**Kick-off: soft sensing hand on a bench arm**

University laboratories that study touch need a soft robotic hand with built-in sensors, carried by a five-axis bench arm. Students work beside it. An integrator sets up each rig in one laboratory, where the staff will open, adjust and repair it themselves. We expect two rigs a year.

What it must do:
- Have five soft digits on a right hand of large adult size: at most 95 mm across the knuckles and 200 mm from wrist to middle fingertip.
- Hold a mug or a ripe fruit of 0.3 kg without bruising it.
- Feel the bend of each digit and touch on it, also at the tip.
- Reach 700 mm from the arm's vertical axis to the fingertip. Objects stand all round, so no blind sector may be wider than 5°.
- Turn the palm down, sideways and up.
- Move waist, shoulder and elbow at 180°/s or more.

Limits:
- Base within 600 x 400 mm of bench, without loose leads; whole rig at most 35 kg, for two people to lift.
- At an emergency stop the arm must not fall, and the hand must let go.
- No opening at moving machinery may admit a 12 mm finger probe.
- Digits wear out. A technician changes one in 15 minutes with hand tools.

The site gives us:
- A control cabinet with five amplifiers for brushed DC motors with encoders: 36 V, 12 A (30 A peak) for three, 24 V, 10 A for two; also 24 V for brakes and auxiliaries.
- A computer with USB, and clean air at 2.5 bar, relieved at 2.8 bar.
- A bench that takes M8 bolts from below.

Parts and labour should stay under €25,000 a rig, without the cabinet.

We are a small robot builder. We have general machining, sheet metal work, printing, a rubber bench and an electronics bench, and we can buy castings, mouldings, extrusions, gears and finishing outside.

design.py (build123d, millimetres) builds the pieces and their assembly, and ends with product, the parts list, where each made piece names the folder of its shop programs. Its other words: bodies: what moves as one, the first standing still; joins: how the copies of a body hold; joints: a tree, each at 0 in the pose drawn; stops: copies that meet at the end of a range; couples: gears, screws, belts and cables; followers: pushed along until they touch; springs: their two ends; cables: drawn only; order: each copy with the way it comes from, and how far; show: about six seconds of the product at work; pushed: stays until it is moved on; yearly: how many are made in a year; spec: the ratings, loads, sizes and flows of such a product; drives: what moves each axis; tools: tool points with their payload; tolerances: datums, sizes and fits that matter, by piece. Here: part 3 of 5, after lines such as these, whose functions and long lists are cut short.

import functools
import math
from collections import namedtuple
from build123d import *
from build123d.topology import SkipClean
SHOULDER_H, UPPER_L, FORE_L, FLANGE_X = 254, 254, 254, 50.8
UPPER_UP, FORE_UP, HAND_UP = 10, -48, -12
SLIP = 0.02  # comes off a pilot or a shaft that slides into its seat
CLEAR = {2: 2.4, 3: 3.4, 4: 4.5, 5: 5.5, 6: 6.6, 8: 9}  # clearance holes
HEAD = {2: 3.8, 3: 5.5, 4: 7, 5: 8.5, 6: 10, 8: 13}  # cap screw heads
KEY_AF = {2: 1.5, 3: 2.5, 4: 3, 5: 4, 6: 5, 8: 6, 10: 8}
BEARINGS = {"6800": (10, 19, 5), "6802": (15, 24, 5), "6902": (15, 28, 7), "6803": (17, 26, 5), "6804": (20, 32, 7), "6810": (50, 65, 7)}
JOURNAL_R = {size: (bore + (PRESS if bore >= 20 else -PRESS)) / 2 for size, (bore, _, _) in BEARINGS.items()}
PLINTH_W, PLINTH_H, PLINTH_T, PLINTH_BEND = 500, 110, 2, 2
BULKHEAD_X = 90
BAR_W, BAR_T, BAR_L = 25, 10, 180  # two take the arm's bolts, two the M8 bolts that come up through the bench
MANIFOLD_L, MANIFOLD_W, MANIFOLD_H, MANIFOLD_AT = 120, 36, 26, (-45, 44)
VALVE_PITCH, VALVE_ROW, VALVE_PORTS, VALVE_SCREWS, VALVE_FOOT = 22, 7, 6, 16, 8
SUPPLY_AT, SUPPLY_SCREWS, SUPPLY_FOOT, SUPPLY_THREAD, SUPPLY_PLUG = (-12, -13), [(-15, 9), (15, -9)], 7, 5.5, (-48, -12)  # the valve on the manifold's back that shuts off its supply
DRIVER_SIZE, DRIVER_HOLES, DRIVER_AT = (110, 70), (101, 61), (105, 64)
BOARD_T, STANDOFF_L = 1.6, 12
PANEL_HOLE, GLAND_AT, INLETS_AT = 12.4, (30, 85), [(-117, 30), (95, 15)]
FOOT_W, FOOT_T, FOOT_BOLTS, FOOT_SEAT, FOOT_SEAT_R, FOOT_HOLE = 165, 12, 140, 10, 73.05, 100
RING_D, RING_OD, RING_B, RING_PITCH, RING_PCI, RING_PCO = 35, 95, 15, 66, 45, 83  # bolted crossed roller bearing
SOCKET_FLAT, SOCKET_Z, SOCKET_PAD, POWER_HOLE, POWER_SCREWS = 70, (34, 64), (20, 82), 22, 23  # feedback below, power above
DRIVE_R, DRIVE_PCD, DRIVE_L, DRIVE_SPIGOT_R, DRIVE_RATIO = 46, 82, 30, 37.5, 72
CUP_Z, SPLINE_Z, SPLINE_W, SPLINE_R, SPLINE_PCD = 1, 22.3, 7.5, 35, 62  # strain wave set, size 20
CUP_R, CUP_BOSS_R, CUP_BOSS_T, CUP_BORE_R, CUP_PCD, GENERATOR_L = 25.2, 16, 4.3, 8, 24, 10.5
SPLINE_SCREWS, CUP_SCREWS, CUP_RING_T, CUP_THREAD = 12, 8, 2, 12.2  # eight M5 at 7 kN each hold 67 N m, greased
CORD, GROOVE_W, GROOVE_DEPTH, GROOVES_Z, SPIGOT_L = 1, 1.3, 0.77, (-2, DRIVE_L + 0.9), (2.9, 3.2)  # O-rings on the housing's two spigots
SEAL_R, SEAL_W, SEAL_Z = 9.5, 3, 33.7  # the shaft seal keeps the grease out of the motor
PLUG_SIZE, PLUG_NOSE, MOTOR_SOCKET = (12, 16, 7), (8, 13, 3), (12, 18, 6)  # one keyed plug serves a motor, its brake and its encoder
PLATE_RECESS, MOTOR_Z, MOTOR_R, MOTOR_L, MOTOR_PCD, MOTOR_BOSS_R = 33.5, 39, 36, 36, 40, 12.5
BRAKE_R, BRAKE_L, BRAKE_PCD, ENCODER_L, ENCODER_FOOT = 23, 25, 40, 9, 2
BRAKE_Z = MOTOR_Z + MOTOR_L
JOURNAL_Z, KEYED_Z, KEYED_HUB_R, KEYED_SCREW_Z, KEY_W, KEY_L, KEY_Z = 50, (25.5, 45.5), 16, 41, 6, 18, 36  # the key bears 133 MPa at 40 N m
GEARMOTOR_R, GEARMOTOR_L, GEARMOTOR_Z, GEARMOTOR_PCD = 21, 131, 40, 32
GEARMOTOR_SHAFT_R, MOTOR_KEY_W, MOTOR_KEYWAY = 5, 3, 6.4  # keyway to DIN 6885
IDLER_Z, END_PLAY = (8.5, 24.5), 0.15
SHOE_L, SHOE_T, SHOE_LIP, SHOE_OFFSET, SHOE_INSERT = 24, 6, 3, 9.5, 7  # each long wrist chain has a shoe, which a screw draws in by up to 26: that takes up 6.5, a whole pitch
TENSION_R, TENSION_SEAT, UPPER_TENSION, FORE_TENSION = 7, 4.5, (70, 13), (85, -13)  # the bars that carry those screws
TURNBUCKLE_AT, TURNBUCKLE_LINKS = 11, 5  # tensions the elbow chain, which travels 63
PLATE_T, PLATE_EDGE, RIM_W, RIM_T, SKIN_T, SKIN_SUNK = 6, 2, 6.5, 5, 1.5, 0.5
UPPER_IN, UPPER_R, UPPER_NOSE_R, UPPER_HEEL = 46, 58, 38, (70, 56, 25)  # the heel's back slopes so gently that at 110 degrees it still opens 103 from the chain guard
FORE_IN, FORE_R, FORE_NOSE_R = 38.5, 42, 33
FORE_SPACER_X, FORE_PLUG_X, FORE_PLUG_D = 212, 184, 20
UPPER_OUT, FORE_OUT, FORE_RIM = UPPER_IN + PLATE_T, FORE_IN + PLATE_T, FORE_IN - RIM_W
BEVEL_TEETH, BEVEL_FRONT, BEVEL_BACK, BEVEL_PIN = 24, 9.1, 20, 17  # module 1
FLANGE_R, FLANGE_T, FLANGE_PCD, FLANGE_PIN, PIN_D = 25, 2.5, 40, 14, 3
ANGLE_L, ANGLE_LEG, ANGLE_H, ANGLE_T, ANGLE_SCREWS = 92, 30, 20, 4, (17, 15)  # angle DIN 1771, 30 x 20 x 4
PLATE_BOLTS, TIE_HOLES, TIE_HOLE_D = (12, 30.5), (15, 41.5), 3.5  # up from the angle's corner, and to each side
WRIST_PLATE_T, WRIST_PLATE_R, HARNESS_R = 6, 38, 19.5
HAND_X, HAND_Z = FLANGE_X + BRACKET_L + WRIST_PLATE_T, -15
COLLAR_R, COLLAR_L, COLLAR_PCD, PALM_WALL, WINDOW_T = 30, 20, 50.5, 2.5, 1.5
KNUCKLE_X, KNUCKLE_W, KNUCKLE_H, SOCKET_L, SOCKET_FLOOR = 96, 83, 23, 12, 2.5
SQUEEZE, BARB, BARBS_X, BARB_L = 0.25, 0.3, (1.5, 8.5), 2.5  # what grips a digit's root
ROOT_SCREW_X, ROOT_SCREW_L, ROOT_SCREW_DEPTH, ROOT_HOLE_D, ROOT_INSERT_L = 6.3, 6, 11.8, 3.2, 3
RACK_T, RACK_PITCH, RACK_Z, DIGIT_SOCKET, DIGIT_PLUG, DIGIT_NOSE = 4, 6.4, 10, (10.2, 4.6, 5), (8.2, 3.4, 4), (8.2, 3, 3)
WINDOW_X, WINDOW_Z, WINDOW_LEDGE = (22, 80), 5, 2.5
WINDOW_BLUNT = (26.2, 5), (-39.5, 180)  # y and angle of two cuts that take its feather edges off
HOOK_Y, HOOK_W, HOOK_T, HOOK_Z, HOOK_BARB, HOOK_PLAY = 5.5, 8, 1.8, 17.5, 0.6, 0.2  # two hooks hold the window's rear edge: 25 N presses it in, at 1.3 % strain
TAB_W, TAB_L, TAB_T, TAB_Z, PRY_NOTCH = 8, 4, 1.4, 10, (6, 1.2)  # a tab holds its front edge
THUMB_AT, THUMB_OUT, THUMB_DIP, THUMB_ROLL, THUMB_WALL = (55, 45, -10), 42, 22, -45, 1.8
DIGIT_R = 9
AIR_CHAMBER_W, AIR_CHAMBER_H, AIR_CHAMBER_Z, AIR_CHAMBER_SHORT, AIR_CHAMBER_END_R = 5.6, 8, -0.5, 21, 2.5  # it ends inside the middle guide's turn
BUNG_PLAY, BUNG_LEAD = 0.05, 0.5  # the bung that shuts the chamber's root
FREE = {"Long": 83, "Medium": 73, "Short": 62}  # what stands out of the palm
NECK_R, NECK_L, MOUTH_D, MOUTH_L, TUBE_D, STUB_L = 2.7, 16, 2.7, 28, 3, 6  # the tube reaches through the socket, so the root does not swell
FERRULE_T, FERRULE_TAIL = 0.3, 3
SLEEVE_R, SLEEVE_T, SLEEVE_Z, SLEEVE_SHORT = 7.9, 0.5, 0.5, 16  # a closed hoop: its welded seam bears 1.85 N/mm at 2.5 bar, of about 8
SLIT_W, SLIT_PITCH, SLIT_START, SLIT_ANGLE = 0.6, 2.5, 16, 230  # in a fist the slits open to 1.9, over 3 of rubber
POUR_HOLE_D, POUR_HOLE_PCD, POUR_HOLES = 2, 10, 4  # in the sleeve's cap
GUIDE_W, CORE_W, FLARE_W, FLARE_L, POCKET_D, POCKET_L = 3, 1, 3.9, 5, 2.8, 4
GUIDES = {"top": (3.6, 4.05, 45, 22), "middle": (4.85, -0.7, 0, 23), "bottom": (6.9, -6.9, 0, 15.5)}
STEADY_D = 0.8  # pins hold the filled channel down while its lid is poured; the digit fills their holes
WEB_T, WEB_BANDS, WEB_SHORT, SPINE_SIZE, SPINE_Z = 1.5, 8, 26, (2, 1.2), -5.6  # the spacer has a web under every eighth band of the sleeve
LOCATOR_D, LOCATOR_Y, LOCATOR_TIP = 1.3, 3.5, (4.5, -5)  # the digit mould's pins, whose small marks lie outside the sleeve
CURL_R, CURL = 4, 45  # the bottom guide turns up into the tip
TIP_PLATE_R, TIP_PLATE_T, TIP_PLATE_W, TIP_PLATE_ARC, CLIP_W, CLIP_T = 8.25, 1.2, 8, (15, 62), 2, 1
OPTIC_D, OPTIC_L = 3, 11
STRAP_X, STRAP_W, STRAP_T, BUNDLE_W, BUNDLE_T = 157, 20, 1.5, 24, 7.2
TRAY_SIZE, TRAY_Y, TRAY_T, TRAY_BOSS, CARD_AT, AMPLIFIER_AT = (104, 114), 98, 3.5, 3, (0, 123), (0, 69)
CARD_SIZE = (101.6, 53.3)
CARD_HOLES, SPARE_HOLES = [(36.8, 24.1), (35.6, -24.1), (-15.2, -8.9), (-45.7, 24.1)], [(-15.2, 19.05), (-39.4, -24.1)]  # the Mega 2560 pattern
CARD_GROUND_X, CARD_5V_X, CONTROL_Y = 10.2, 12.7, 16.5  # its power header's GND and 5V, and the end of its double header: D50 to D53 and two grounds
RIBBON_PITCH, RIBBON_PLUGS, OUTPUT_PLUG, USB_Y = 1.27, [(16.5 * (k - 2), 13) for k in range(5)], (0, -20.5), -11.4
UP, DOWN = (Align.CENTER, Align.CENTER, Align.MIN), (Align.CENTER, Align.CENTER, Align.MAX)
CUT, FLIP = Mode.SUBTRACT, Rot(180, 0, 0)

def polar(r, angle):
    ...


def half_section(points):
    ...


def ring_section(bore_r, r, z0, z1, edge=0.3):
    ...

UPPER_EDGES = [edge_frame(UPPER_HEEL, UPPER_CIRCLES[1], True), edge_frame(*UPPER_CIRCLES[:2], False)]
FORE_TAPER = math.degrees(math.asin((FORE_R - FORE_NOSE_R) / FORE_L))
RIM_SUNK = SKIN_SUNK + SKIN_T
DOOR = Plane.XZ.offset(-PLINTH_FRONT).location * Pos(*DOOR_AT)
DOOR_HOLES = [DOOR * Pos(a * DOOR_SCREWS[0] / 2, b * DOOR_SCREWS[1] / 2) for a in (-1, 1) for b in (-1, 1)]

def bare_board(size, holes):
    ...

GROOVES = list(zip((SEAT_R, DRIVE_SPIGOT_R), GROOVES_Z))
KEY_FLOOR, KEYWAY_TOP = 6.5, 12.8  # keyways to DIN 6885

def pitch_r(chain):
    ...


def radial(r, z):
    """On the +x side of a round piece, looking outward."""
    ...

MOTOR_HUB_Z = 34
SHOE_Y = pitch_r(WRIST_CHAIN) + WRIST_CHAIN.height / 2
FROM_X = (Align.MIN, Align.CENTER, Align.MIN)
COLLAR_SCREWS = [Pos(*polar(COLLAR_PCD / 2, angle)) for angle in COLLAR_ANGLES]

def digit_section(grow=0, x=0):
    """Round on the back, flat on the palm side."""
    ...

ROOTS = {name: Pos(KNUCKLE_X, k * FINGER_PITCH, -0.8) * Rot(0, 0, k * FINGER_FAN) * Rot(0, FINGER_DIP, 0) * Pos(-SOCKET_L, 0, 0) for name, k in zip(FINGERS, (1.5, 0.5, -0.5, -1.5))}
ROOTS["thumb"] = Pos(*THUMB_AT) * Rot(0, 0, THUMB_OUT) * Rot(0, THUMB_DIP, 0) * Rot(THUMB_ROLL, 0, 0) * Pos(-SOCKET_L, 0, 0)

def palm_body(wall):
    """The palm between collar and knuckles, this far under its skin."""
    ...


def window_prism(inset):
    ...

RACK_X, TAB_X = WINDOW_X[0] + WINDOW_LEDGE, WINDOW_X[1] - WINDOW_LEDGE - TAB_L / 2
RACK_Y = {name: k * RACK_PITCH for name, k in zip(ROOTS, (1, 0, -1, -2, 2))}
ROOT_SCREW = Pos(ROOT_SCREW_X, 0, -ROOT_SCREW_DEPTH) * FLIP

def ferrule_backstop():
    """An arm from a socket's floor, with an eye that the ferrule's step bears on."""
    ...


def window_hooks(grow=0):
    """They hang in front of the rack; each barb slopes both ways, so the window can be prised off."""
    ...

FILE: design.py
def make_palm():
    thumb, band = ROOTS["thumb"], KNUCKLE_X - SOCKET_L
    with BuildPart() as thumb_socket:
        loft([digit_section(THUMB_WALL - 0.3, -26), digit_section(THUMB_WALL, 0), digit_section(THUMB_WALL, SOCKET_L)], ruled=True)
    with BuildPart() as socket:
        extrude(digit_section(-SQUEEZE), SOCKET_L + 4, dir=(1, 0, 0))
        for x in BARBS_X:  # steep toward the root
            extrude(digit_section(0, x), BARB_L, dir=(1, 0, 0), mode=CUT)
            loft([digit_section(-SQUEEZE - BARB, x), digit_section(-SQUEEZE, x + BARB_L)], ruled=True)
        extrude(digit_section(0.3, -SOCKET_FLOOR), NECK_L + 1.5, dir=(-1, 0, 0))  # room for the optics
        with BuildSketch(Plane.YZ) as keyhole:  # passes the inlet, and grips the ends of the guides
            Circle(NECK_R + 0.7)
            (top_y, top_z, *_), (middle_y, middle_z, *_) = GUIDES["top"], GUIDES["middle"]
            Polygon((middle_y, middle_z), (top_y, top_z), (-top_y, top_z), (-middle_y, middle_z), align=None)
            for y, z, turn, _ in GUIDES.values():
                with Locations((y, z), (-y, z)):
                    Rectangle(FLARE_W - 0.1, FLARE_W - 0.1, rotation=turn)
        extrude(keyhole.sketch, -SOCKET_FLOOR)
        with Locations(ROOT_SCREW):
            Cylinder(2, 2 * ROOT_SCREW_L)
            Cylinder(2.2, 3 * ROOT_SCREW_L, align=UP)  # the way in for insert, screw and key
    with BuildPart() as rack:  # hangs across the wrist, with a slot for each digit's socket
        with Locations((RACK_X - RACK_T, 0, RACK_Z - DIGIT_SOCKET[0] / 2)):
            Box(RACK_T, KNUCKLE_W, COLLAR_R, align=FROM_X)
            with Locations(*[(0, y) for y in RACK_Y.values()]):
                Box(RACK_T, DIGIT_SOCKET[1] + 0.2, DIGIT_SOCKET[0], align=FROM_X, mode=CUT)
    rebate, hollow = window_prism(0) - palm_body(WINDOW_T), split(palm_body(PALM_WALL), Plane.YZ.offset(band - 6), Keep.BOTTOM) - rack.part
    hollow -= thumb * ROOT_SCREW * Cylinder(3.8, 3 * ROOT_SCREW_L, align=UP)  # keeps the wall behind the key's way
    backstop, catches = ferrule_backstop(), window_hooks(HOOK_PLAY / 2)
    with BuildPart() as palm:
        add(palm_body(0))
        add(thumb * thumb_socket.part)
        add(hollow, mode=CUT)
        add([rebate, window_prism(WINDOW_LEDGE)], mode=CUT)
        revolve(Plane.YZ * half_section([(HARNESS_R - 2.2, -3), (HARNESS_R - 0.2, -3, 0.5), (HARNESS_R - 0.2, 0), (COLLAR_R, 0, 0.5), (COLLAR_R, COLLAR_L, 0.4), (COLLAR_R - 3.5, COLLAR_L),
                                         (COLLAR_R - 3.5, 12), (HARNESS_R - 2.2, 7)]), Axis.X)
        with BuildSketch(Plane.YZ.offset(band)) as knuckles:
            Rectangle(KNUCKLE_W, KNUCKLE_H)
            fillet(knuckles.vertices().group_by(Axis.Y)[0], 2.5)
            fillet(knuckles.vertices().group_by(Axis.Y)[-1], 8.5)
        extrude(amount=SOCKET_L)
        for root in ROOTS.values():
            extrude(root * digit_section(1.1, -SOCKET_FLOOR), SOCKET_L, dir=root.x_axis.direction)
        with Locations([root * ROOT_SCREW for root in ROOTS.values()]):
            Cone(4.8, 3.6, 2, align=DOWN)
        for root in ROOTS.values():
            add(root * socket.part, mode=CUT)
        add([root * backstop for root in ROOTS.values()])
        add(catches, mode=CUT)
        with Locations((TAB_X, 0, TAB_Z + HOOK_PLAY - 2 * TAB_T)):
            Box(TAB_L + 1, TAB_W + 3 * HOOK_PLAY, 2 * TAB_T, align=FROM_X, mode=CUT)
        with Locations((RACK_X + 1, -COLLAR_R, WINDOW_Z - PRY_NOTCH[1])):
            Box(PRY_NOTCH[0], 2.4, PRY_NOTCH[1] + 0.5, align=FROM_X, mode=CUT)
        with Locations(Plane.YZ.rotated((90, 0, 0))):
            with Locations(COLLAR_SCREWS):
                Hole(2, 6.5)
    return palm.part


def make_palm_window():
    with BuildPart() as window:
        add(palm_body(0))
        add(palm_body(WINDOW_T - 0.08), mode=CUT)
        add(window_prism(0.2), mode=Mode.INTERSECT)
        for y, angle in WINDOW_BLUNT:
            split(bisect_by=Plane(Pos(WINDOW_X[1], y) * Rot(0, 0, angle) * Plane.XZ.location))
        add(window_hooks())
        with Locations((TAB_X, 0, TAB_Z - TAB_T)):
            Box(TAB_L, TAB_W, TAB_T, align=FROM_X)
            Box(TAB_T, TAB_W, TAB_T + 2 * WINDOW_T, align=FROM_X)
    return window.part


def digit_length(size):
    return FREE[size] + SOCKET_L


def square(width, turn=0):
    with BuildSketch() as section:
        Rectangle(width, width, rotation=turn)
    return section.sketch


def lid_section(guide):
    """What lies over the core in a guide's section."""
    with BuildSketch() as section:
        with Locations((0, CORE_W / 2)):
            Rectangle(2 * GUIDE_W, GUIDE_W, align=(Align.CENTER, Align.MIN))
        add(square(GUIDE_W, GUIDES[guide][2]), mode=Mode.INTERSECT)
    return section.sketch


def leg_sections(guide, section, x):
    y, z, _, _ = GUIDES[guide]
    with BuildSketch(Plane.YZ.offset(x)) as legs:
        with Locations((y, z), (-y, z)):
            add(section)
    return legs.sketch


def guide_turn(size, guide):
    """Where a guide's legs end and its half turn begins: x points round the turn's apex."""
    _, z, _, short = GUIDES[guide]
    start = Pos(digit_length(size) - short, 0, z)
    return start * Pos(0, 0, CURL_R) * Rot(0, -CURL, 0) * Pos(0, 0, -CURL_R) if guide == "bottom" else start


def guide_rod(size, guide, section, start):
    """A rod of this section, laid in a U."""
    y, z, _, short = GUIDES[guide]
    end, place = digit_length(size) - short, guide_turn(size, guide)
    with BuildPart() as rod:
        extrude(leg_sections(guide, section, start), end - start, dir=(1, 0, 0))
        if guide == "bottom":
            revolve(leg_sections(guide, section, end), Axis((end, 0, z + CURL_R), (0, -1, 0)), CURL)
        with BuildSketch(Plane(place * Plane.YZ.location)):
            with Locations((-y, 0)):
                add(section)
        revolve(axis=Axis.Z.located(place), revolution_arc=180)
    return rod.part


def make_guide_core(size, guide):
    """Clear polyurethane rubber, Shore 20 A, poured into the cladding's channel."""
    return guide_rod(size, guide, square(CORE_W), POCKET_L - FLARE_L)


def guide_steadies(size, guide):
    y, z, _, short = GUIDES[guide]
    with BuildPart() as pins:
        with Locations(*[(digit_length(size) - short - 2, s * y, z + CORE_W / 2) for s in (-1, 1)]):
            Cylinder(STEADY_D / 2, GUIDE_W, align=UP)
    return pins.part


def make_guide_lid(size, guide):
    """More of the cladding's rubber, poured over the core."""
    with BuildPart() as lid:
        add(guide_rod(size, guide, lid_section(guide), 0))
        add(guide_steadies(size, guide), mode=CUT)
    return lid.part

def guide_body(size, guide):
    turn = GUIDES[guide][2]
    with BuildPart() as body:
        add(guide_rod(size, guide, square(GUIDE_W, turn), 0))
        extrude(leg_sections(guide, square(FLARE_W, turn), 0), FLARE_L, dir=(-1, 0, 0))
    return body.part


def guide_pockets(guide, more=0):
    y, z, _, _ = GUIDES[guide]
    with BuildPart() as pockets:
        with BuildSketch(Plane.YZ.offset(POCKET_L - FLARE_L)):
            with Locations((y, z), (-y, z)):
                Circle(POCKET_D / 2)
        extrude(amount=-POCKET_L - more)
    return pockets.part


def make_guide(size, guide):
    with BuildPart() as cladding:
        add(guide_body(size, guide))
        for room in (guide_rod(size, guide, lid_section(guide), 0), make_guide_core(size, guide), guide_pockets(guide)):
            add(room, mode=CUT)
    return cladding.part


def slits(size):
    return [SLIT_START + k * SLIT_PITCH for k in range(int((digit_length(size) - SLEEVE_SHORT - SLIT_START) / SLIT_PITCH))]


def arc_band(radii, angle, xs, width, z=0):
    """Bands over the back of a digit: between two radii, over this angle, one at each x."""
    with BuildPart() as bands:
        with BuildSketch(Plane(Pos(0, 0, z) * Rot(90 - angle / 2, 0, 0))):
            with Locations(*[(x, sum(radii) / 2) for x in xs]):
                Rectangle(width, radii[1] - radii[0])
        revolve(axis=Axis((0, 0, z), (1, 0, 0)), revolution_arc=angle)
    return bands.part


def root_screw_hole():
    with BuildPart() as hole:
        with Locations(ROOT_SCREW):
            Cylinder(ROOT_HOLE_D / 2, 2 * ROOT_SCREW_L)
    return hole.part


@functools.cache
def make_digit_sleeve(size):
    """A tube of nylon fabric, welded along the palm side and slit across the back."""
    end = digit_length(size) - SLEEVE_SHORT
    whole, back = [arc_band((SLEEVE_R - SLEEVE_T, SLEEVE_R), angle, [end / 2], end, SLEEVE_Z) for angle in (360, SLIT_ANGLE)]
    with BuildPart() as ribs:
        add(back)
        add(arc_band((SLEEVE_R - 1, SLEEVE_R + 1), SLIT_ANGLE, slits(size), SLIT_W, SLEEVE_Z), mode=CUT)
    with BuildPart() as sleeve:
        add(whole)
        add([back, root_screw_hole()], mode=CUT)
        with SkipClean():  # each rib keeps its own faces
            add(ribs.part, clean=False)
    return sleeve.part


def make_sleeve_cap():
    """A disc of the sleeve's fabric on its far end, which keeps the air from blowing the fingertip out. The pour passes its holes."""
    with BuildPart() as cap:
        with BuildSketch():
            Circle(SLEEVE_R)
            with PolarLocations(POUR_HOLE_PCD / 2, POUR_HOLES, 180 / POUR_HOLES):
                Circle(POUR_HOLE_D / 2, mode=CUT)
        extrude(amount=SLEEVE_T)
    return cap.part


def sleeve_end(size):
    return Pos(digit_length(size) - SLEEVE_SHORT, 0, SLEEVE_Z) * Plane.YZ.location


def chamber_section(x=0, play=0):
    """An upright slot between the legs of the top and middle guides."""
    with BuildSketch(Plane.YZ.offset(x)) as section:
        with Locations((0, AIR_CHAMBER_Z)):
            SlotOverall(AIR_CHAMBER_H - 2 * play, AIR_CHAMBER_W - 2 * play, rotation=90)
    return section.sketch


def webs(size):
    """Where the spacer's webs and the mould's pins stand."""
    bands = [x + SLIT_PITCH / 2 for x in slits(size) if x + SLIT_PITCH / 2 < digit_length(size) - WEB_SHORT - WEB_T]
    return bands[::-WEB_BANDS]


def make_digit_spacer(size, r=SLEEVE_R - SLEEVE_T):
    """Cast beforehand in the digit's own rubber, to which the pour bonds. Its webs sit on the chamber's core, keep the sleeve round and hold the four inner legs."""
    xs = webs(size)
    with BuildPart() as spacer:
        with BuildSketch(*[Plane.YZ.offset(x) for x in xs]):
            with Locations((0, SLEEVE_Z)):
                Circle(r)
            with Locations((0, AIR_CHAMBER_Z)):
                SlotOverall(AIR_CHAMBER_H, AIR_CHAMBER_W, rotation=90, mode=CUT)
            for y, z, turn, _ in (GUIDES["top"], GUIDES["middle"]):
                with Locations((y, z), (-y, z)):
                    Rectangle(GUIDE_W, GUIDE_W, rotation=turn, mode=CUT)
                with Locations((y + r / 2, z), (-y - r / 2, z)):
                    Rectangle(r, sum(polar(GUIDE_W, turn)), mode=CUT)
        extrude(amount=WEB_T / 2, both=True)
        with Locations((xs[-1], 0, SPINE_Z)):
            Box(xs[0] - xs[-1], *SPINE_SIZE, align=(Align.MIN, Align.CENTER, Align.CENTER))
    return spacer.part


def tip_pins(*ys):
    """Pins of the mould's lower half, about the centre of the fingertip's round."""
    with BuildPart() as pins:
        with Locations(*[(LOCATOR_TIP[0], y, LOCATOR_TIP[1]) for y in ys]):
            Cylinder(LOCATOR_D / 2, DIGIT_R / 2, align=DOWN)
    return pins.part


def digit_locators(size, bite=0):
    """What the mould holds the inserts by. At each web four pins bear on the sleeve, and a seat in each corner on the bottom guide;
    the tip plate lies on one pin and between two. bite: how far they are drawn into the inserts."""
    (y, z, *_), tip = GUIDES["bottom"], Pos(digit_length(size) - DIGIT_R, 0, 0)
    with BuildPart() as pins:
        with Locations(*[(x, s * LOCATOR_Y) for x in webs(size) for s in (-1, 1)]):
            Cylinder(LOCATOR_D / 2, 2 * DIGIT_R + 2)
        with Locations(Pos(0, 0, SLEEVE_Z) * Plane.YZ.location):
            Cylinder(SLEEVE_R - bite, digit_length(size), align=UP, mode=CUT)
        with BuildSketch(*[Plane.YZ.offset(x) for x in webs(size)]):
            with Locations(*[(s * (y + GUIDE_W / 2), z - GUIDE_W / 2) for s in (-1, 1)]):
                Rectangle(GUIDE_W, GUIDE_W)
            with Locations((y, z), (-y, z)):
                Rectangle(GUIDE_W - 2 * bite, GUIDE_W - 2 * bite, mode=CUT)
        extrude(amount=LOCATOR_D / 2, both=True)
        add(tip * tip_pins(0))
        with Locations(tip):
            Cylinder(TIP_PLATE_R - bite, 2 * LOCATOR_D, rotation=(90, 0, 0), mode=CUT)
        add(tip * tip_pins(-TIP_PLATE_W / 2, TIP_PLATE_W / 2))
    return pins.part


def make_tip_plate(filled=False):
    """About the centre of the fingertip's round: a curved plate on a stem, which clips over the apex of the bottom guide."""
    apex = Pos(DIGIT_R - digit_length("Long"), 0, 0) * guide_turn("Long", "bottom") * Pos(GUIDES["bottom"][0], 0, 0)
    room = GUIDE_W + 0.3
    with BuildPart() as plate:
        with BuildSketch(Plane(Rot(0, 90 - TIP_PLATE_ARC[0], 0))):
            with Locations((TIP_PLATE_R - TIP_PLATE_T / 2, 0)):
                Rectangle(TIP_PLATE_T, TIP_PLATE_W)
        revolve(axis=Axis((0, 0, 0), (0, -1, 0)), revolution_arc=TIP_PLATE_ARC[1] - TIP_PLATE_ARC[0])
        with BuildSketch(Plane(apex * Plane.XZ.location)):
            Rectangle(room + 2 * CLIP_T, GUIDE_W + 2 * CLIP_T)
            Rectangle(2, 6, align=(Align.CENTER, Align.MAX))
            if not filled:
                Rectangle(room, GUIDE_W, mode=CUT)
                Rectangle(2.2, GUIDE_W, align=(Align.CENTER, Align.MIN), mode=CUT)
        extrude(amount=CLIP_W / 2, both=True)
        add(tip_pins(-TIP_PLATE_W / 2, TIP_PLATE_W / 2), mode=CUT)
    return plate.part


def digit_body(size):
    """The digit's outside."""
    tip = digit_length(size) - DIGIT_R
    with BuildPart() as body:
        extrude(digit_section(), tip + DIGIT_R, dir=(1, 0, 0))
        for plane, corners in ((Plane.XY, (1, -1)), (Plane.XZ, (-1,))):  # round in plan, and on the palm side
            with BuildSketch(plane):
                with Locations(*[(tip + DIGIT_R, s * DIGIT_R) for s in corners]):
                    Rectangle(2 * DIGIT_R, 2 * DIGIT_R)
                with Locations((tip - 0.1, 0)):
                    Circle(DIGIT_R + 0.02, mode=CUT)
            extrude(amount=2 * DIGIT_R, both=True, mode=CUT)
    return body.part


def digit_inserts(size):
    return [*[guide_body(size, g) - guide_steadies(size, g) for g in GUIDES], Pos(digit_length(size) - DIGIT_R, 0, 0) * make_tip_plate(filled=True),
            make_digit_spacer(size, SLEEVE_R - 0.7 * SLEEVE_T), sleeve_end(size) * make_sleeve_cap(), make_digit_sleeve(size)]


def digit_chamber(size):
    """Open at the root, where its core is drawn."""
    with BuildPart() as chamber:
        extrude(chamber_section(), digit_length(size) - AIR_CHAMBER_SHORT, dir=(1, 0, 0))
        fillet(chamber.faces().sort_by(Axis.X)[-1].edges(), AIR_CHAMBER_END_R)
    return chamber.part


def make_inlet_bung():
    """Fills the chamber as far as the palm's socket reaches, and carries the neck that takes the air tube."""
    with BuildPart() as bung:
        extrude(chamber_section(play=BUNG_PLAY), MOUTH_L - NECK_L, dir=(1, 0, 0))
        chamfer(bung.faces().sort_by(Axis.X)[-1].edges(), BUNG_LEAD)
        with Locations(Plane.YZ.offset(-NECK_L)):
            Cylinder(NECK_R, NECK_L, align=UP)
            Cylinder(MOUTH_D / 2, MOUTH_L, align=UP, mode=CUT)
    return bung.part


def make_digit(size):
    """Soft silicone, cast round the guides, their spacer, the capped sleeve and the tip plate."""
    *inserts, sleeve = digit_inserts(size)
    with BuildPart() as digit:
        add(digit_body(size))
        for room in (*inserts, digit_chamber(size), root_screw_hole(), digit_locators(size, 0.1)):
            add(room, mode=CUT)
        with SkipClean():
            add(sleeve, clean=False, mode=CUT)
    return digit.part


# ---------------------------------------------------------------- bought parts

def turned(section):
    with BuildPart() as part:
        revolve(half_section(section), Axis.Z)
    return part.part


def make_screw(kind, d, length):
    """ISO 4762 cap, ISO 7380 button, ISO 10642 countersunk or ISO 4026 set screw."""
    r, tip = d / 2, [(0, -length), (d / 2, -length, 0.1 * d)]
    top, af = {"Cap": (d, KEY_AF[d]), "Button": (0.55 * d, 0.62 * d), "Countersunk": (0, 0.62 * d), "Set": (0, d / 2)}[kind]
    head = {"Cap": lambda: [(r, 0), (HEAD[d] / 2, 0), (HEAD[d] / 2, d, 0.08 * d)],
            "Button": lambda: [(r, 0), (0.95 * d, 0), (0.95 * d, 0.1 * d), (0.78 * d, 0.34 * d), (0.42 * d, top)],
            "Countersunk": lambda: [(r, -0.62 * d), (1.12 * d, 0)], "Set": lambda: [(r, 0)]}[kind]()
    with BuildPart() as screw:
        revolve(half_section(tip + head + [(0, top)]), Axis.Z)
        with BuildSketch(Plane.XY.offset(top)):
            RegularPolygon(af / 2, 6, major_radius=False)
        extrude(amount=-0.4 * d, mode=CUT)
    return screw.part


def make_dowel(d, length):
    return turned([(0, 0), (d / 2, 0, 0.1 * d), (d / 2, length, 0.1 * d), (0, length)])


def make_hexagon(af, length, d, stud=0, depth=None):
    """A nut, or a standoff with a stud below and a tapped hole above."""
    with BuildPart() as part:
        with BuildSketch():
            RegularPolygon(af / 2, 6, major_radius=False)
        extrude(amount=length)
        with Locations((0, 0, length)):
            Hole(d / 2, depth or length)
        if stud:
            Cylinder(d / 2, stud, align=DOWN)
    return part.part


def make_bearing_ring(size, outer):
    """The balls are drawn as one ridge on the inner ring."""
    bore, outside, width = BEARINGS[size]
    rim, between = outside / 2 if outer else bore / 2, bore / 2 + 0.16 * (outside - bore) + 0.03 * outer
    return turned([(rim, 0, 0.3), (rim, width, 0.3), (between, width), (between, width / 2 + 1), (between + 1, width / 2), (between, width / 2 - 1), (between, 0)])


def make_waist_ring(outer):
    p, h, c = RING_PITCH / 2, 4.2, RING_B / 2
    with BuildPart() as ring:
        if outer:
            revolve(half_section([(p + 0.25, 0), (RING_OD / 2, 0, 0.7), (RING_OD / 2, RING_B, 0.7), (p + 0.25, RING_B), (p + 0.25, c + h), (p + 0.25 + h, c), (p + 0.25, c - h)]), Axis.Z)
            with Locations((0, 0, RING_B)):
                with PolarLocations(RING_PCO / 2, 8):
                    CounterBoreHole(2.25, 4, 4.4)
        else:  # the rollers are drawn as one ridge
            revolve(half_section([(RING_D / 2, 0, 0.7), (p - 0.25, 0), (p - 0.25, c - h), (p, c - h), (p + h, c), (p, c + h), (p - 0.25, c + h), (p - 0.25, RING_B), (RING_D / 2, RING_B, 0.7)]), Axis.Z)
            with PolarLocations(RING_PCI / 2, 8, 22.5):
                Hole(2)
    return ring.part


def make_circular_spline():
    with BuildPart() as ring:
        revolve(half_section(ring_section(CUP_R + 0.25, SPLINE_R - SLIP / 2, SPLINE_Z, SPLINE_Z + SPLINE_W, 0.5)), Axis.Z)
        with PolarLocations(SPLINE_PCD / 2, SPLINE_SCREWS):
            Hole(1.75)
    return ring.part


def make_flexspline():
    top, low = SPLINE_Z + SPLINE_W, CUP_Z
    with BuildPart() as cup:
        revolve(half_section([(CUP_BORE_R, low), (CUP_BOSS_R, low), (CUP_BOSS_R, low + 0.3), (CUP_R - 0.3, low + 0.3, 2), (CUP_R - 0.3, SPLINE_Z), (CUP_R, SPLINE_Z), (CUP_R, top), (CUP_R - 0.9, top),
                              (CUP_R - 0.9, low + 0.9, 1.7), (CUP_BOSS_R, low + 0.9), (CUP_BOSS_R, low + CUP_BOSS_T), (CUP_BORE_R, low + CUP_BOSS_T)]), Axis.Z)
        with PolarLocations(CUP_PCD / 2, CUP_SCREWS):
            Hole(CLEAR[5] / 2)
    return cup.part


def make_wave_generator():
    top = SPLINE_Z + SPLINE_W - 0.3
    with BuildPart() as plug:
        revolve(half_section([(4.5, SPLINE_Z), (CUP_R - 1.1, SPLINE_Z, 0.3), (CUP_R - 1.1, top, 0.3), (22.2, top), (22.2, top - 2), (19.4, top - 2), (19.4, top), (10.4, top),
                              (10.4, SPLINE_Z + GENERATOR_L), (4.5, SPLINE_Z + GENERATOR_L)]), Axis.Z)
        Box(5.9, 3, 2 * MOTOR_Z, align=(Align.MIN, Align.CENTER, Align.CENTER), mode=CUT)
    return plug.part


def make_o_ring(bore_r):
    with BuildPart() as ring:
        Torus(bore_r - GROOVE_DEPTH + CORD / 2, CORD / 2)
    return ring.part


def make_shaft_seal():
    return turned([(SEAL_R + 0.05, 0, 0.3), (SEAL_R + 0.05, SEAL_W), (6.4, SEAL_W), (5.9, 0.8), (6.3, 0), (7, 0), (7, SEAL_W - 1), (SEAL_R - 0.9, SEAL_W - 1), (SEAL_R - 0.9, 0)])


SERVO_SOCKET, GEARMOTOR_SOCKET = radial(MOTOR_R + 3.5, MOTOR_Z + 26), Rot(0, 0, 180) * radial(GEARMOTOR_R + 0.5, GEARMOTOR_Z + GEARMOTOR_L - 7)


def plug_nose(grow=0, size=PLUG_NOSE):
    """One cut corner keys it."""
    x, y, z = size
    with BuildPart() as nose:
        Box(x + grow, y + grow, z, align=DOWN)
        chamfer(nose.edges().filter_by(Axis.Z).sort_by(Axis((0, 0, 0), (1, 1, 0)))[-1], min(x, y) / 4)
    return nose.part


def with_socket(body, place):
    with BuildPart() as case:
        add(body)
        with Locations(place):
            Box(*MOTOR_SOCKET, align=DOWN)
            add(plug_nose(), mode=CUT)
    return case.part


def make_motor_plug():
    with BuildPart() as plug:
        Box(*PLUG_SIZE, align=UP)
        add(plug_nose(0.04))
    return plug.part


def make_digit_socket():
    with BuildPart() as socket:
        Box(*DIGIT_SOCKET, align=DOWN)
        add(plug_nose(0, DIGIT_NOSE), mode=CUT)
    return socket.part


def make_digit_plug():
    """It passes through the keyhole in the digit's socket."""
    with BuildPart() as plug:
        Box(*DIGIT_PLUG, align=UP)
        add(plug_nose(0.04, DIGIT_NOSE))
    return plug.part


def make_servo_case():
    with BuildPart() as case:
        revolve(half_section([(6.1, MOTOR_Z - 2), (MOTOR_BOSS_R - SLIP, MOTOR_Z - 2, 0.3), (MOTOR_BOSS_R - SLIP, MOTOR_Z), (MOTOR_R, MOTOR_Z, 1), (MOTOR_R, BRAKE_Z, 1.5), (3.1, BRAKE_Z), (3.1, BRAKE_Z - 8),
                              (25.5, BRAKE_Z - 8), (25.5, MOTOR_Z + 8), (6.1, MOTOR_Z + 8)]), Axis.Z)
        with Locations((0, 0, MOTOR_Z)):
            with PolarLocations(MOTOR_PCD / 2, 4):
                Hole(2, 7.5)
        with Locations((0, 0, BRAKE_Z)):
            with PolarLocations(BRAKE_PCD / 2, 3):
                Hole(1.5, 7.5)
    return with_socket(case.part, SERVO_SOCKET)


def make_servo_rotor():
    """Armature and shaft, with the keys for the wave generator and for the brake on its tail."""
    seat, tail = SPLINE_Z + GENERATOR_L, BRAKE_L + 7
    with BuildPart() as rotor:
        revolve(half_section([(0, SPLINE_Z + 0.2), (4.5, SPLINE_Z + 0.2, 0.3), (4.5, seat), (6, seat), (6, MOTOR_Z + 8.2), (25, MOTOR_Z + 8.2), (25, BRAKE_Z - 8.2), (3, BRAKE_Z - 8.2),
                              (3, BRAKE_Z + tail, 0.3), (0, BRAKE_Z + tail)]), Axis.Z)
        with Locations((4.7, 0, SPLINE_Z + GENERATOR_L / 2)):
            Box(2, 3, 8)
        with Locations((3, 0, BRAKE_Z + 4)):
            Box(1.8, 2, 6)
        with Locations((0, 0, SPLINE_Z)):
            Hole(2, 11)
    return rotor.part


def make_brake_body():
    with BuildPart() as body:
        revolve(half_section([(17, 0), (BRAKE_R, 0), (BRAKE_R, BRAKE_L, 0.5), (5.75, BRAKE_L), (5.75, 4.1), (17, 4.1)]), Axis.Z)
        with PolarLocations(BRAKE_PCD / 2, 3):
            Hole(1.6)
    return body.part


def make_brake_rotor():
    with BuildPart() as rotor:
        revolve(half_section([(3, 0.2), (16.5, 0.2), (16.5, 3.9), (5.25, 3.9), (5.25, 8), (3, 8)]), Axis.Z)
        Box(4, 2, 20, align=(Align.MIN, Align.CENTER, Align.CENTER), mode=CUT)
    return rotor.part


def make_encoder_body():
    with BuildPart() as body:
        revolve(half_section([(3.5, 0), (BRAKE_R, 0), (BRAKE_R, ENCODER_FOOT), (15, ENCODER_FOOT), (15, ENCODER_L, 0.8), (0, ENCODER_L), (0, ENCODER_L - 1.2), (13.5, ENCODER_L - 1.2),
                              (13.5, ENCODER_FOOT), (3.5, ENCODER_FOOT)]), Axis.Z)
        with PolarLocations(BRAKE_PCD / 2, 3):
            Hole(1.6)
    return body.part


def make_encoder_disc():
    return turned([(3, 2.2), (5, 2.2), (5, 5.5), (12.7, 5.5), (12.7, 6.2), (3, 6.2)])


def make_gearmotor_case():
    end, bore_r = GEARMOTOR_Z + GEARMOTOR_L, GEARMOTOR_SHAFT_R + 0.05
    with BuildPart() as case:
        revolve(half_section([(bore_r, GEARMOTOR_Z - 2.5), (12.5, GEARMOTOR_Z - 2.5, 0.3), (12.5, GEARMOTOR_Z), (GEARMOTOR_R, GEARMOTOR_Z, 0.5), (GEARMOTOR_R, GEARMOTOR_Z + 50), (GEARMOTOR_R - 0.2, GEARMOTOR_Z + 50),
                              (GEARMOTOR_R - 0.2, end - 14, 1), (18, end - 14), (18, end, 1), (0, end), (0, GEARMOTOR_Z + 12.1), (bore_r, GEARMOTOR_Z + 12.1)]), Axis.Z)
        with Locations((0, 0, GEARMOTOR_Z)):
            with PolarLocations(GEARMOTOR_PCD / 2, 4, 45):
                Hole(2, 8)
    return with_socket(case.part, GEARMOTOR_SOCKET)


def make_gearmotor_shaft():
    """With its key."""
    r = GEARMOTOR_SHAFT_R - SLIP / 2
    with BuildPart() as shaft:
        revolve(half_section([(0, GEARMOTOR_Z - 22), (r, GEARMOTOR_Z - 22, 0.4), (r, GEARMOTOR_Z + 12), (0, GEARMOTOR_Z + 12)]), Axis.Z)
        with Locations((0, 0, (BEVEL_BACK + MOTOR_HUB_Z) / 2)):
            Box(MOTOR_KEYWAY - 0.2, MOTOR_KEY_W, 12, align=(Align.MIN, Align.CENTER, Align.CENTER))
    return shaft.part


def make_mitre_gear():
    """Module 1; the cone's apex lies at the origin, and the teeth stand a quarter pitch from the cross pin."""
    cone, back, hub_r = BEVEL_TEETH / 2 * math.sqrt(2), 45, JOURNAL_R["6803"]
    flank = [(-1.3, 0.95), (-0.6, 0.87), (0, 0.72), (0.5, 0.53), (1, 0.28)]  # height over the pitch cone, half thickness
    outline = [(h, -t) for h, t in flank] + flank[::-1]
    root = lambda k: (k * (cone - 1.25) / math.sqrt(2), k * (cone + 1.25) / math.sqrt(2))
    toe = BEVEL_FRONT / root(1)[1]
    with BuildPart() as tooth:
        for k in (toe, 1):
            with BuildSketch(Plane(Rot(0, back, 0) * Pos(0, 0, k * cone))):
                Polygon(*[(k * h, k * t) for h, t in outline], align=None)
        loft(ruled=True)
    with BuildPart() as gear:
        revolve(half_section([(5, BEVEL_FRONT), root(toe), root(1), (10, root(1)[1] + root(1)[0] - 10), (hub_r, root(1)[1] + root(1)[0] - 10), (hub_r, BEVEL_BACK, 0.3), (5, BEVEL_BACK, 0.3)]), Axis.Z)
        with PolarLocations(0, BEVEL_TEETH, 90 / BEVEL_TEETH):
            add(tooth.part)
        with Locations(radial(hub_r, BEVEL_PIN)):
            Hole(PIN_D / 2)
    return gear.part


def chain_links(chain, centres):
    """The length in pitches, and how many of them are links: a turnbuckle takes up what is odd."""
    total = round(2 * centres / chain.pitch + chain.teeth, 6)
    return total, int(total) - TURNBUCKLE_LINKS * (total % 1 > 0)


def make_chain(chain, centres, phase):
    """An endless chain round two equal sprockets, at the origin and along x; phase: the angle of a tooth gap."""
    r, run, step, (total, links) = pitch_r(chain), centres / chain.pitch, 360 / chain.teeth, chain_links(chain, centres)

    def pin(s):
        far, s = divmod(s % total, total / 2)
        p = Vector(s * chain.pitch, r) if s < run else Vector(centres, 0) + polar(r, 90 - (s - run) * step)
        return Vector(centres, 0) - p if far else p

    @functools.cache
    def link(inner, pitches):
        low, length = chain.inside / 2 + (0 if inner else chain.plate + 0.05), pitches * chain.pitch
        with BuildPart() as link:
            for z in (low, -low - chain.plate):
                with BuildSketch(Plane.XY.offset(z)):
                    SlotCenterToCenter(length, chain.height)
                extrude(amount=chain.plate)
            with GridLocations(length, 0, 2, 1):
                Cylinder(chain.roller / 2 - 0.05, 2 * low) if inner else Cylinder(chain.pin / 2 - 0.05, chain.width)
                if inner:
                    Hole(chain.pin / 2 + 0.05)
            if pitches > 1:
                with BuildSketch(Plane.YZ):
                    RegularPolygon(chain.height / 2, 6, major_radius=False, rotation=30)
                extrude(amount=length / 2 - 0.6 * chain.pitch, both=True)
        return link.part.solid()

    joints = sorted({*range(TURNBUCKLE_AT + 1), *(k + total - links for k in range(TURNBUCKLE_AT, links + 1))})
    spans = [(link(k % 2, round(b - a, 3)), *[pin(s + (90 - phase) / step) for s in (a, b)]) for k, (a, b) in enumerate(zip(joints, joints[1:]))]
    return Part([shape.moved(Location((p + q) / 2, (0, 0, math.degrees(math.atan2(q.Y - p.Y, q.X - p.X))))) for shape, p, q in spans])


def make_spring_pin():
    """ISO 8752, about its middle."""
    with BuildPart() as pin:
        revolve(half_section([(0.9, -8), (PIN_D / 2, -8, 0.3), (PIN_D / 2, 8, 0.3), (0.9, 8)]), Axis.Z)
        Box(0.36, PIN_D, 16, align=(Align.CENTER, Align.MIN, Align.CENTER), mode=CUT)
    return pin.part


def make_key():
    with BuildPart() as key:
        with BuildSketch(Plane.YZ.offset(KEY_FLOOR)):
            with Locations((0, KEY_Z)):
                SlotOverall(KEY_L, KEY_W, rotation=90)
        extrude(amount=KEY_W)
    return key.part


def make_socket():
    return turned([(6, -8), (8, -8), (8, 0), (12, 0), (12, 4), (11.5, 4), (11.5, 20, 0.8), (9.5, 20), (9.5, 8), (0, 8), (0, -6), (6, -6)])


def make_motor_power_socket():
    with BuildPart() as socket:
        with BuildSketch():
            RectangleRounded(28.6, 28.6, 2.5)
            with GridLocations(POWER_SCREWS, POWER_SCREWS, 2, 2):
                Circle(1.6, mode=CUT)
        extrude(amount=2.3)
        revolve(half_section([(0, -11), (POWER_HOLE / 2 - 0.3, -11, 0.5), (POWER_HOLE / 2 - 0.3, 0), (11.1, 0), (11.1, 13.7, 0.5), (9.5, 13.7), (9.5, 3), (0, 3)]), Axis.Z)
    return socket.part


def make_panel_socket(bore):
    """A bulkhead body with an M12 x 1 thread, which points to -z."""
    with BuildPart() as socket:
        with BuildSketch():
            RegularPolygon(7, 6, major_radius=False)
        extrude(amount=4)
        Cylinder(6, 18, align=DOWN)
        Cylinder(5.5, 8, align=UP)
        Hole(bore / 2)
    return socket.part


def make_hole_plug():
    r = FORE_PLUG_D / 2
    return turned([(r - 1.2, -7), (r - 0.4, -7), (r + 0.02, -6), (r + 0.02, 0), (r + 1.5, 0), (r + 1.5, 1, 0.5), (r - 1.2, 1), (r - 1.2, -1), (0, -1), (0, -2), (r - 1.2, -2)])


def make_gland():
    with BuildPart() as gland:
        revolve(half_section([(2.9, -8), (6, -8), (6, 5.5), (8.35, 5.5), (8.35, 16), (7.95, 17.1), (6, 22), (2.9, 22)]), Axis.Z)
        add(make_hexagon(15, 3.5, 6))
    return gland.part


def make_washer(d, outside, thickness):
    return turned(ring_section(0.53 * d, outside / 2, 0, thickness, 0.1))


def make_lock_nut():
    with BuildPart() as nut:
        with BuildSketch():
            RegularPolygon(4, 6, major_radius=False)
        extrude(amount=4.7)
        with Locations((0, 0, 4.7)):
            Cone(3.75, 3.2, 1.5, align=UP)
        Hole(2.5)
    return nut.part


def make_cable_tie(height, depth):
    """Through a hole in the angle, and round a bundle that lies on the angle's edge."""
    low = TIE_HOLES[0] + 1
    with BuildPart() as tie:
        with BuildSketch(Plane.XZ):
            with Locations(((low + ANGLE_H + height) / 2, depth / 2)):
                RectangleRounded(ANGLE_H + height - low + 2, depth + 2, 1)
                Rectangle(ANGLE_H + height - low, depth, mode=CUT)
        extrude(amount=1.25, both=True)
        with Locations((ANGLE_H, 0, depth + 0.2)):
            Box(4.5, 4.5, 3.8, align=UP)
    return tie.part


def make_post_tie(length, width):
    """Round the tray's post and what is tied to it."""
    with BuildPart() as tie:
        with BuildSketch():
            RectangleRounded(length + 2, width + 2, 1)
            Rectangle(length, width, mode=CUT)
        extrude(amount=1.25, both=True)
        with Locations((length / 2 - 2.25, width / 2 + 0.2)):
            Box(4.5, 3.8, 4.5, align=(Align.CENTER, Align.MIN, Align.CENTER))
    return tie.part


def make_valve():
    with BuildPart() as valve:
        Box(VALVE_PITCH - 1.5, 12, VALVE_FOOT, align=UP)
        Box(11, 12, 32, align=UP)
        with GridLocations(VALVE_SCREWS, 0, 2, 1):
            Hole(1.1)
        with GridLocations(VALVE_PORTS, 0, 2, 1):
            Hole(0.75, 4)
    return valve.part


SUPPLY_PORTS = [Pos(s * 25, 0, 17) * Rot(0, 90 * s, 0) for s in (-1, 1)]


def make_supply_valve():
    """Its push-in ports lie along x, and its coil points to +z."""
    with BuildPart() as valve:
        Box(38, 24, SUPPLY_FOOT, align=UP)
        Box(22, 22, 50, align=UP)
        with Locations((0, 0, 17)):
            Cylinder(6, 50, rotation=(0, 90, 0))
        with Locations(SUPPLY_PORTS):
            Hole(3.05, 11)
        with Locations(*[(x, y, SUPPLY_FOOT) for x, y in SUPPLY_SCREWS]):
            Hole(CLEAR[3] / 2, SUPPLY_FOOT)
    return valve.part


def make_fitting(thread, tube, stud):
    """A straight push-in fitting; its stud points to -z."""
    af = tube + 5 if thread < 8 else 13
    with BuildPart() as fitting:
        with BuildSketch():
            RegularPolygon(af / 2, 6, major_radius=False)
        extrude(amount=8)
        Cylinder(af / 2 - 0.2, 15, align=UP)
        Cylinder(thread / 2, stud, align=DOWN)
        Hole(tube / 2 - 0.5)
        with Locations((0, 0, 15)):
            Hole(tube / 2 + 0.05, 11)
    return fitting.part


def make_controller():
    """A microcontroller board with sixteen analogue inputs; the USB socket faces +x."""
    with BuildPart() as card:
        add(bare_board(CARD_SIZE, CARD_HOLES + SPARE_HOLES))
        with Locations((0, 0, BOARD_T)):
            with Locations((CARD_SIZE[0] / 2 - 2, USB_Y, 5)):
                Box(16, 12, 10)
                with Locations((4, 0)):
                    Box(8, 8, 7.2, mode=CUT)
            with Locations((-5, 24), (-5, -24)):
                Box(64, 2.5, 7, align=UP)
            with Locations((-CARD_SIZE[0] / 2 + 4, 0)):
                with Locations((0, -2.5)):
                    Box(5, 45.7, 7, align=UP)
                with Locations((0, CONTROL_Y, 7)):
                    Box(3, 6, 5, align=DOWN, mode=CUT)
            Box(14, 14, 1.2, align=UP)
    return card.part


def make_control_plug():
    with BuildPart() as plug:
        Box(5, 7.6, 14, align=UP)
        Box(3.04, 6.04, 5, align=DOWN)
    return plug.part


def make_usb_plug(body, shell):
    with BuildPart() as plug:
        with BuildSketch():
            RectangleRounded(*body, 2)
        extrude(amount=20)
        Box(*shell, align=DOWN)
        with Locations((0, 0, 20)):
            Cone(4, 3, 12, align=UP)
    return plug.part


def fore_half(x):
    """Half the forearm's height, x from the elbow."""
    return (FORE_R - x * math.sin(math.radians(FORE_TAPER))) / math.cos(math.radians(FORE_TAPER))


def make_strap():
    """Round the forearm and the ribbons; x along the forearm."""
    def sections(grow):
        out = []
        for x in (-STRAP_W / 2, STRAP_W / 2):
            half = fore_half(STRAP_X + x)
            right = [(BUNDLE_W / 2, -half - BUNDLE_T), (FORE_OUT, -half), (FORE_OUT, half)]
            with BuildSketch(Plane.YZ.offset(x)) as section:
                Polygon(*right, *[(-y, z) for y, z in right[::-1]], align=None)
                offset(amount=grow, kind=Kind.ARC if grow > 1 else Kind.INTERSECTION)
            out.append(section.sketch)
        return out

    with BuildPart() as strap:
        loft(sections(STRAP_T), ruled=True)
        loft(sections(0.02), ruled=True, mode=CUT)
    return strap.part


def make_buckle():
    with BuildPart() as buckle:
        with BuildSketch():
            RectangleRounded(STRAP_W + 6, 14, 2)
            with GridLocations(0, 6.5, 1, 2):
                Rectangle(STRAP_W + 1, 3.5, mode=CUT)
        extrude(amount=2.5)
    return buckle.part


def make_inlet_clamp():
    """A stepped ferrule, crimped on the tube and on the whole of the bung's neck, up to where the sleeve begins."""
    wide, narrow, t = NECK_R - 0.15, TUBE_D / 2 - 0.02, FERRULE_T
    return turned([(narrow, -FERRULE_TAIL), (narrow + t, -FERRULE_TAIL), (narrow + t, -t), (wide + t, -t, 0.1), (wide + t, NECK_L), (wide, NECK_L, t / 2), (wide, 0), (narrow, 0)])


def make_optic():
    """A 3 mm LED or photodiode, its leads in a shrink sleeve; the lens points to +z."""
    return turned([(0, -OPTIC_L), (OPTIC_D / 2, -OPTIC_L, 0.4), (OPTIC_D / 2, 0, 0.6), (0, 0)])


# ---------------------------------------------------------------- where everything goes, in the order of assembly

BASE = Pos(0, 0, PLINTH_H) * Rot(0, 0, -90)
SHOULDER = BASE * Pos(0, 0, SHOULDER_H)
UPPER = SHOULDER * Rot(0, -UPPER_UP, 0)
ELBOW = UPPER * Pos(UPPER_L, 0, 0) * Rot(0, UPPER_UP, 0)
FORE = ELBOW * Rot(0, -FORE_UP, 0)
WRIST = FORE * Pos(FORE_L, 0, 0) * Rot(0, FORE_UP - HAND_UP, 0)
HAND = WRIST * Pos(HAND_X, 0, HAND_Z)
AHEAD = Plane((0, 0, 0), (0, 0, 1), (1, 0, 0)).location  # z along a link, x upward
LEFT, RIGHT = -1, 1
END_WALL = Plane.YZ.offset(-PLINTH_W / 2).location
MANIFOLD = END_WALL * Pos(*MANIFOLD_AT, PLINTH_T + MANIFOLD_W / 2) * Rot(90, 0, 0) * Rot(0, 180, 0)
DRIVER = END_WALL * Pos(*DRIVER_AT, PLINTH_T + STANDOFF_L)


def side(frame, s, angle=0):
    """Beside a link: z points outward on that side, x is turned up by the angle."""
    return frame * Rot(-90 * s, 0, 0) * Rot(0, 0, -s * angle)


def up(z):
    return Pos(0, 0, z)


def circle_of(frame, diameter, count, start=0):
    return [frame * Pos(*polar(diameter / 2, start + 360 * k / count)) for k in range(count)]


def point(frame, *at):
    return [round(v, 3) for v in (frame * Pos(*at)).position]


def way(frame, *direction):
    return [round(v, 5) for v in ((frame * Pos(*(direction or (0, 0, 1)))).position - frame.position).normalized()]


def moves(frame, *shifts):
    return [[round(v, 3) for v in (frame * Pos(*shift)).position - frame.position] for shift in shifts]


TRAY = side(UPPER, LEFT) * UPPER_EDGES[1] * up(-SKIN_SUNK) * Rot(0, 0, -90)
CARD, AMPLIFIER = [TRAY * Pos(*at, TRAY_T + TRAY_BOSS) for at in (CARD_AT, AMPLIFIER_AT)]

places, bodies, joins = {}, {"base": []}, []
order = [[]]  # the steps, and those of the groups that are being built aside


def copy_of(piece, body, place):
    places.setdefault(piece, []).append(place)
    name = f"{piece}-{len(places[piece])}"
    bodies.setdefault(body, []).append(name)
    return name


def step(names, toward=None, travel=60, **words):
    order[-1].append({"put": names} | ({"from": toward, "travel": travel} if toward else {}) | words)


def put(piece, body, place, toward=None, travel=60, **words):
    name = copy_of(piece, body, place)
    step([name], toward, travel, **words)
    return name


def screws(kind, body, seats, locked=True, washer=None):
    """washer: its name and thickness."""
    if washer:
        step([copy_of(washer[0], body, seat) for seat in seats], way(seats[0]), 10)
        seats = [seat * up(washer[1]) for seat in seats]
    names = [copy_of(kind + " with thread lock" * locked, body, seat) for seat in seats]
    step(names, way(seats[0]), int(kind.split("x")[-1]) + 4)
    return names


def begin():
    order.append([])


def finish(name, toward=None, travel=60, **words):
    steps = order.pop()
    order[-1].append({"group": name, "steps": steps})
    step(["@" + name], toward, travel, **words)

def bearing(size, place, seat, inner_body, toward, travel=30):
    """Presses a bearing into its seat; gives the inner ring."""
    seat_body = next(b for b, names in bodies.items() if seat in names)
    outer, inner = copy_of(f"Bearing {size} outer ring", seat_body, place), copy_of(f"Bearing {size} inner ring", inner_body, place)
    step([outer, inner], toward, travel)
    joins.append([outer, seat, "press"])
    return inner


def fit(*pairs, how="press"):
    joins.extend([a, b, how] for a, b in pairs)


def plug_in(body, case, socket, **way_in):
    fit((put("Motor plug", body, socket, **way_in), case))  # plugged in


def main_drive(axis, frame, fixed, output, cup_screw=16):
    """Housing, strain wave set, motor, brake and encoder, on the face z = 0 of the frame."""
    out, rotor = way(frame), axis + " rotor"
    begin()
    put("Drive housing", fixed, frame)
    for name, (_, z) in zip(("Cheek O-ring", "Plate O-ring"), GROOVES):
        put(name, fixed, frame * up(z + GROOVE_W / 2), in_place="opened")
    finish(axis + " housing", out, 130)
    cup_frame = output[1] * up(CUP_Z + CUP_BOSS_T)
    cup = put("Flexspline", output[0], output[1], out, 130)
    put("Cup ring", output[0], cup_frame, out, 130)
    screws(f"Cap screw M5x{cup_screw}", output[0], circle_of(cup_frame * up(CUP_RING_T), CUP_PCD, CUP_SCREWS))
    put("Circular spline", fixed, frame, out, 130)
    screws("Cap screw M3x16", fixed, circle_of(frame * up(SPLINE_Z + SPLINE_W), SPLINE_PCD, SPLINE_SCREWS))
    begin()
    case, shaft = copy_of("Arm motor case", fixed, frame), copy_of("Arm motor rotor", rotor, frame)
    step([case, shaft])
    begin()
    fit((put("Motor plate", fixed, frame), put("Shaft seal", fixed, frame * up(SEAL_Z), out, 20)))
    finish(axis + " motor plate", way(frame * FLIP))
    screws("Countersunk screw M4x12", fixed, circle_of(frame * up(PLATE_RECESS) * FLIP, MOTOR_PCD, 4))
    generator = put("Wave generator", rotor, frame, way(frame * FLIP))
    put("Generator washer", rotor, frame * up(SPLINE_Z) * FLIP, way(frame * FLIP))
    screws("Button screw M4x10", rotor, [frame * up(SPLINE_Z - 1) * FLIP])
    tail = frame * up(BRAKE_Z)
    step([copy_of("Brake body", fixed, tail), copy_of("Brake rotor", rotor, tail)], out)
    tail = tail * up(BRAKE_L)
    disc = copy_of("Encoder disc", rotor, tail)
    step([copy_of("Encoder body", fixed, tail), disc], out)
    fit((disc, shaft))
    screws("Cap screw M3x30", fixed, circle_of(tail * up(ENCODER_FOOT), BRAKE_PCD, 3))
    finish(axis + " motor", out, 130)
    screws("Cap screw M4x50", fixed, circle_of(frame * up(MOTOR_Z), DRIVE_PCD, 4, 45))
    plug_in(fixed, case, frame * SERVO_SOCKET, path=moves(frame, (5, 0, 0), (5, 0, 60)))
    return dict(case=case, shaft=shaft, generator=generator, cup=cup, frame=frame)


def idler(name, frame, s, carrier):
    begin()
    place = side(frame, s, HAND_UP)
    wheel = put("Idler sprocket", name, place)
    bearing("6802", place * up(IDLER_Z[0]), wheel, carrier, way(place * FLIP))
    put("Idler sleeve", carrier, place * up(IDLER_Z[0] + 5), way(place), 20)
    bearing("6802", place * up(IDLER_Z[1] - 5), wheel, carrier, way(place))
    finish(name, SIDEWAYS[RIGHT], 110)
    return wheel


def chain(piece, body, frame, s, row, angle):
    return put(piece, body, side(frame, LEFT, angle) * up(-s * row), in_place="wound")


def chain_shoes(body, bar, rise, screw_z, row):
    """Each screw hangs in the tension bar, and draws its shoe against the far run of one chain."""
    for s in (LEFT, RIGHT):
        place = bar * Pos(0, -abs(rise) - SHOE_Y - SHOE_T, s * screw_z) * Rot(90, 0, 0) * Rot(0, 0, 90 - math.copysign(90, s * (row - screw_z)))
        begin()
        fit((put("Chain shoe", body, place), put("Insert M5", body, place, way(place), 10)))  # set with a hot iron
        finish(f"{body} shoe {1 + (s == RIGHT)}", way(place), 30)
        screws("Cap screw M5x50", body, [bar * Pos(0, TENSION_SEAT, s * screw_z) * Rot(-90, 0, 0)])


def buffers(body, holder, frame, r, angles, z, toward):
    names = [copy_of("Buffer", body, frame * Pos(*polar(r, angle), z)) for angle in angles]
    step(names, toward, 10)
    fit(*[(name, holder) for name in names], how="glue")
    return names


def upper_cover(name, edge, xs):
    rim = side(UPPER, LEFT) * edge * up(-RIM_SUNK)
    put(f"Upper arm {name} cover", "upper arm", rim, way(rim), 30)
    screws("Button screw M3x6", "upper arm", [rim * Pos(x, s * (UPPER_IN - RIM_W / 2), SKIN_T) for x in xs for s in (-1, 1)], locked=False)


# -- plinth and valve unit
SIDEWAYS = {LEFT: [-1, 0, 0], RIGHT: [1, 0, 0]}
ABOVE, BELOW = [0, 0, 1], [0, 0, -1]
shell = put("Plinth shell", "base", Pos())
walls = [put("Plinth bulkhead", "base", Plane.YZ.offset(x).location, SIDEWAYS[RIGHT], 400) for x in (-BULKHEAD_X - PLINTH_T, BULKHEAD_X, PLINTH_W / 2 - PLINTH_T)]
fit(*[(wall, shell) for wall in walls], how="weld")
fit((end_wall := put("Plinth end", "base", END_WALL, SIDEWAYS[LEFT]), shell), how="weld")
for s, wall in zip((LEFT, RIGHT), walls):
    fit((put("Plinth bar", "base", Pos(s * FOOT_BOLTS / 2, 0, PLINTH_H - PLINTH_T - BAR_T), BELOW, 120), shell),
        (put("Plinth bar", "base", Pos(s * (BULKHEAD_X + PLINTH_T + BAR_W / 2), 0, 0), BELOW, 20), wall), how="weld")
nuts = [copy_of("Clinch nut M3", "base", hole * up(-PLINTH_T) * FLIP) for hole in DOOR_HOLES]
step(nuts, way(DOOR * FLIP), 10)
fit(*[(nut, shell) for nut in nuts])
GLAND = END_WALL * Pos(*GLAND_AT) * FLIP
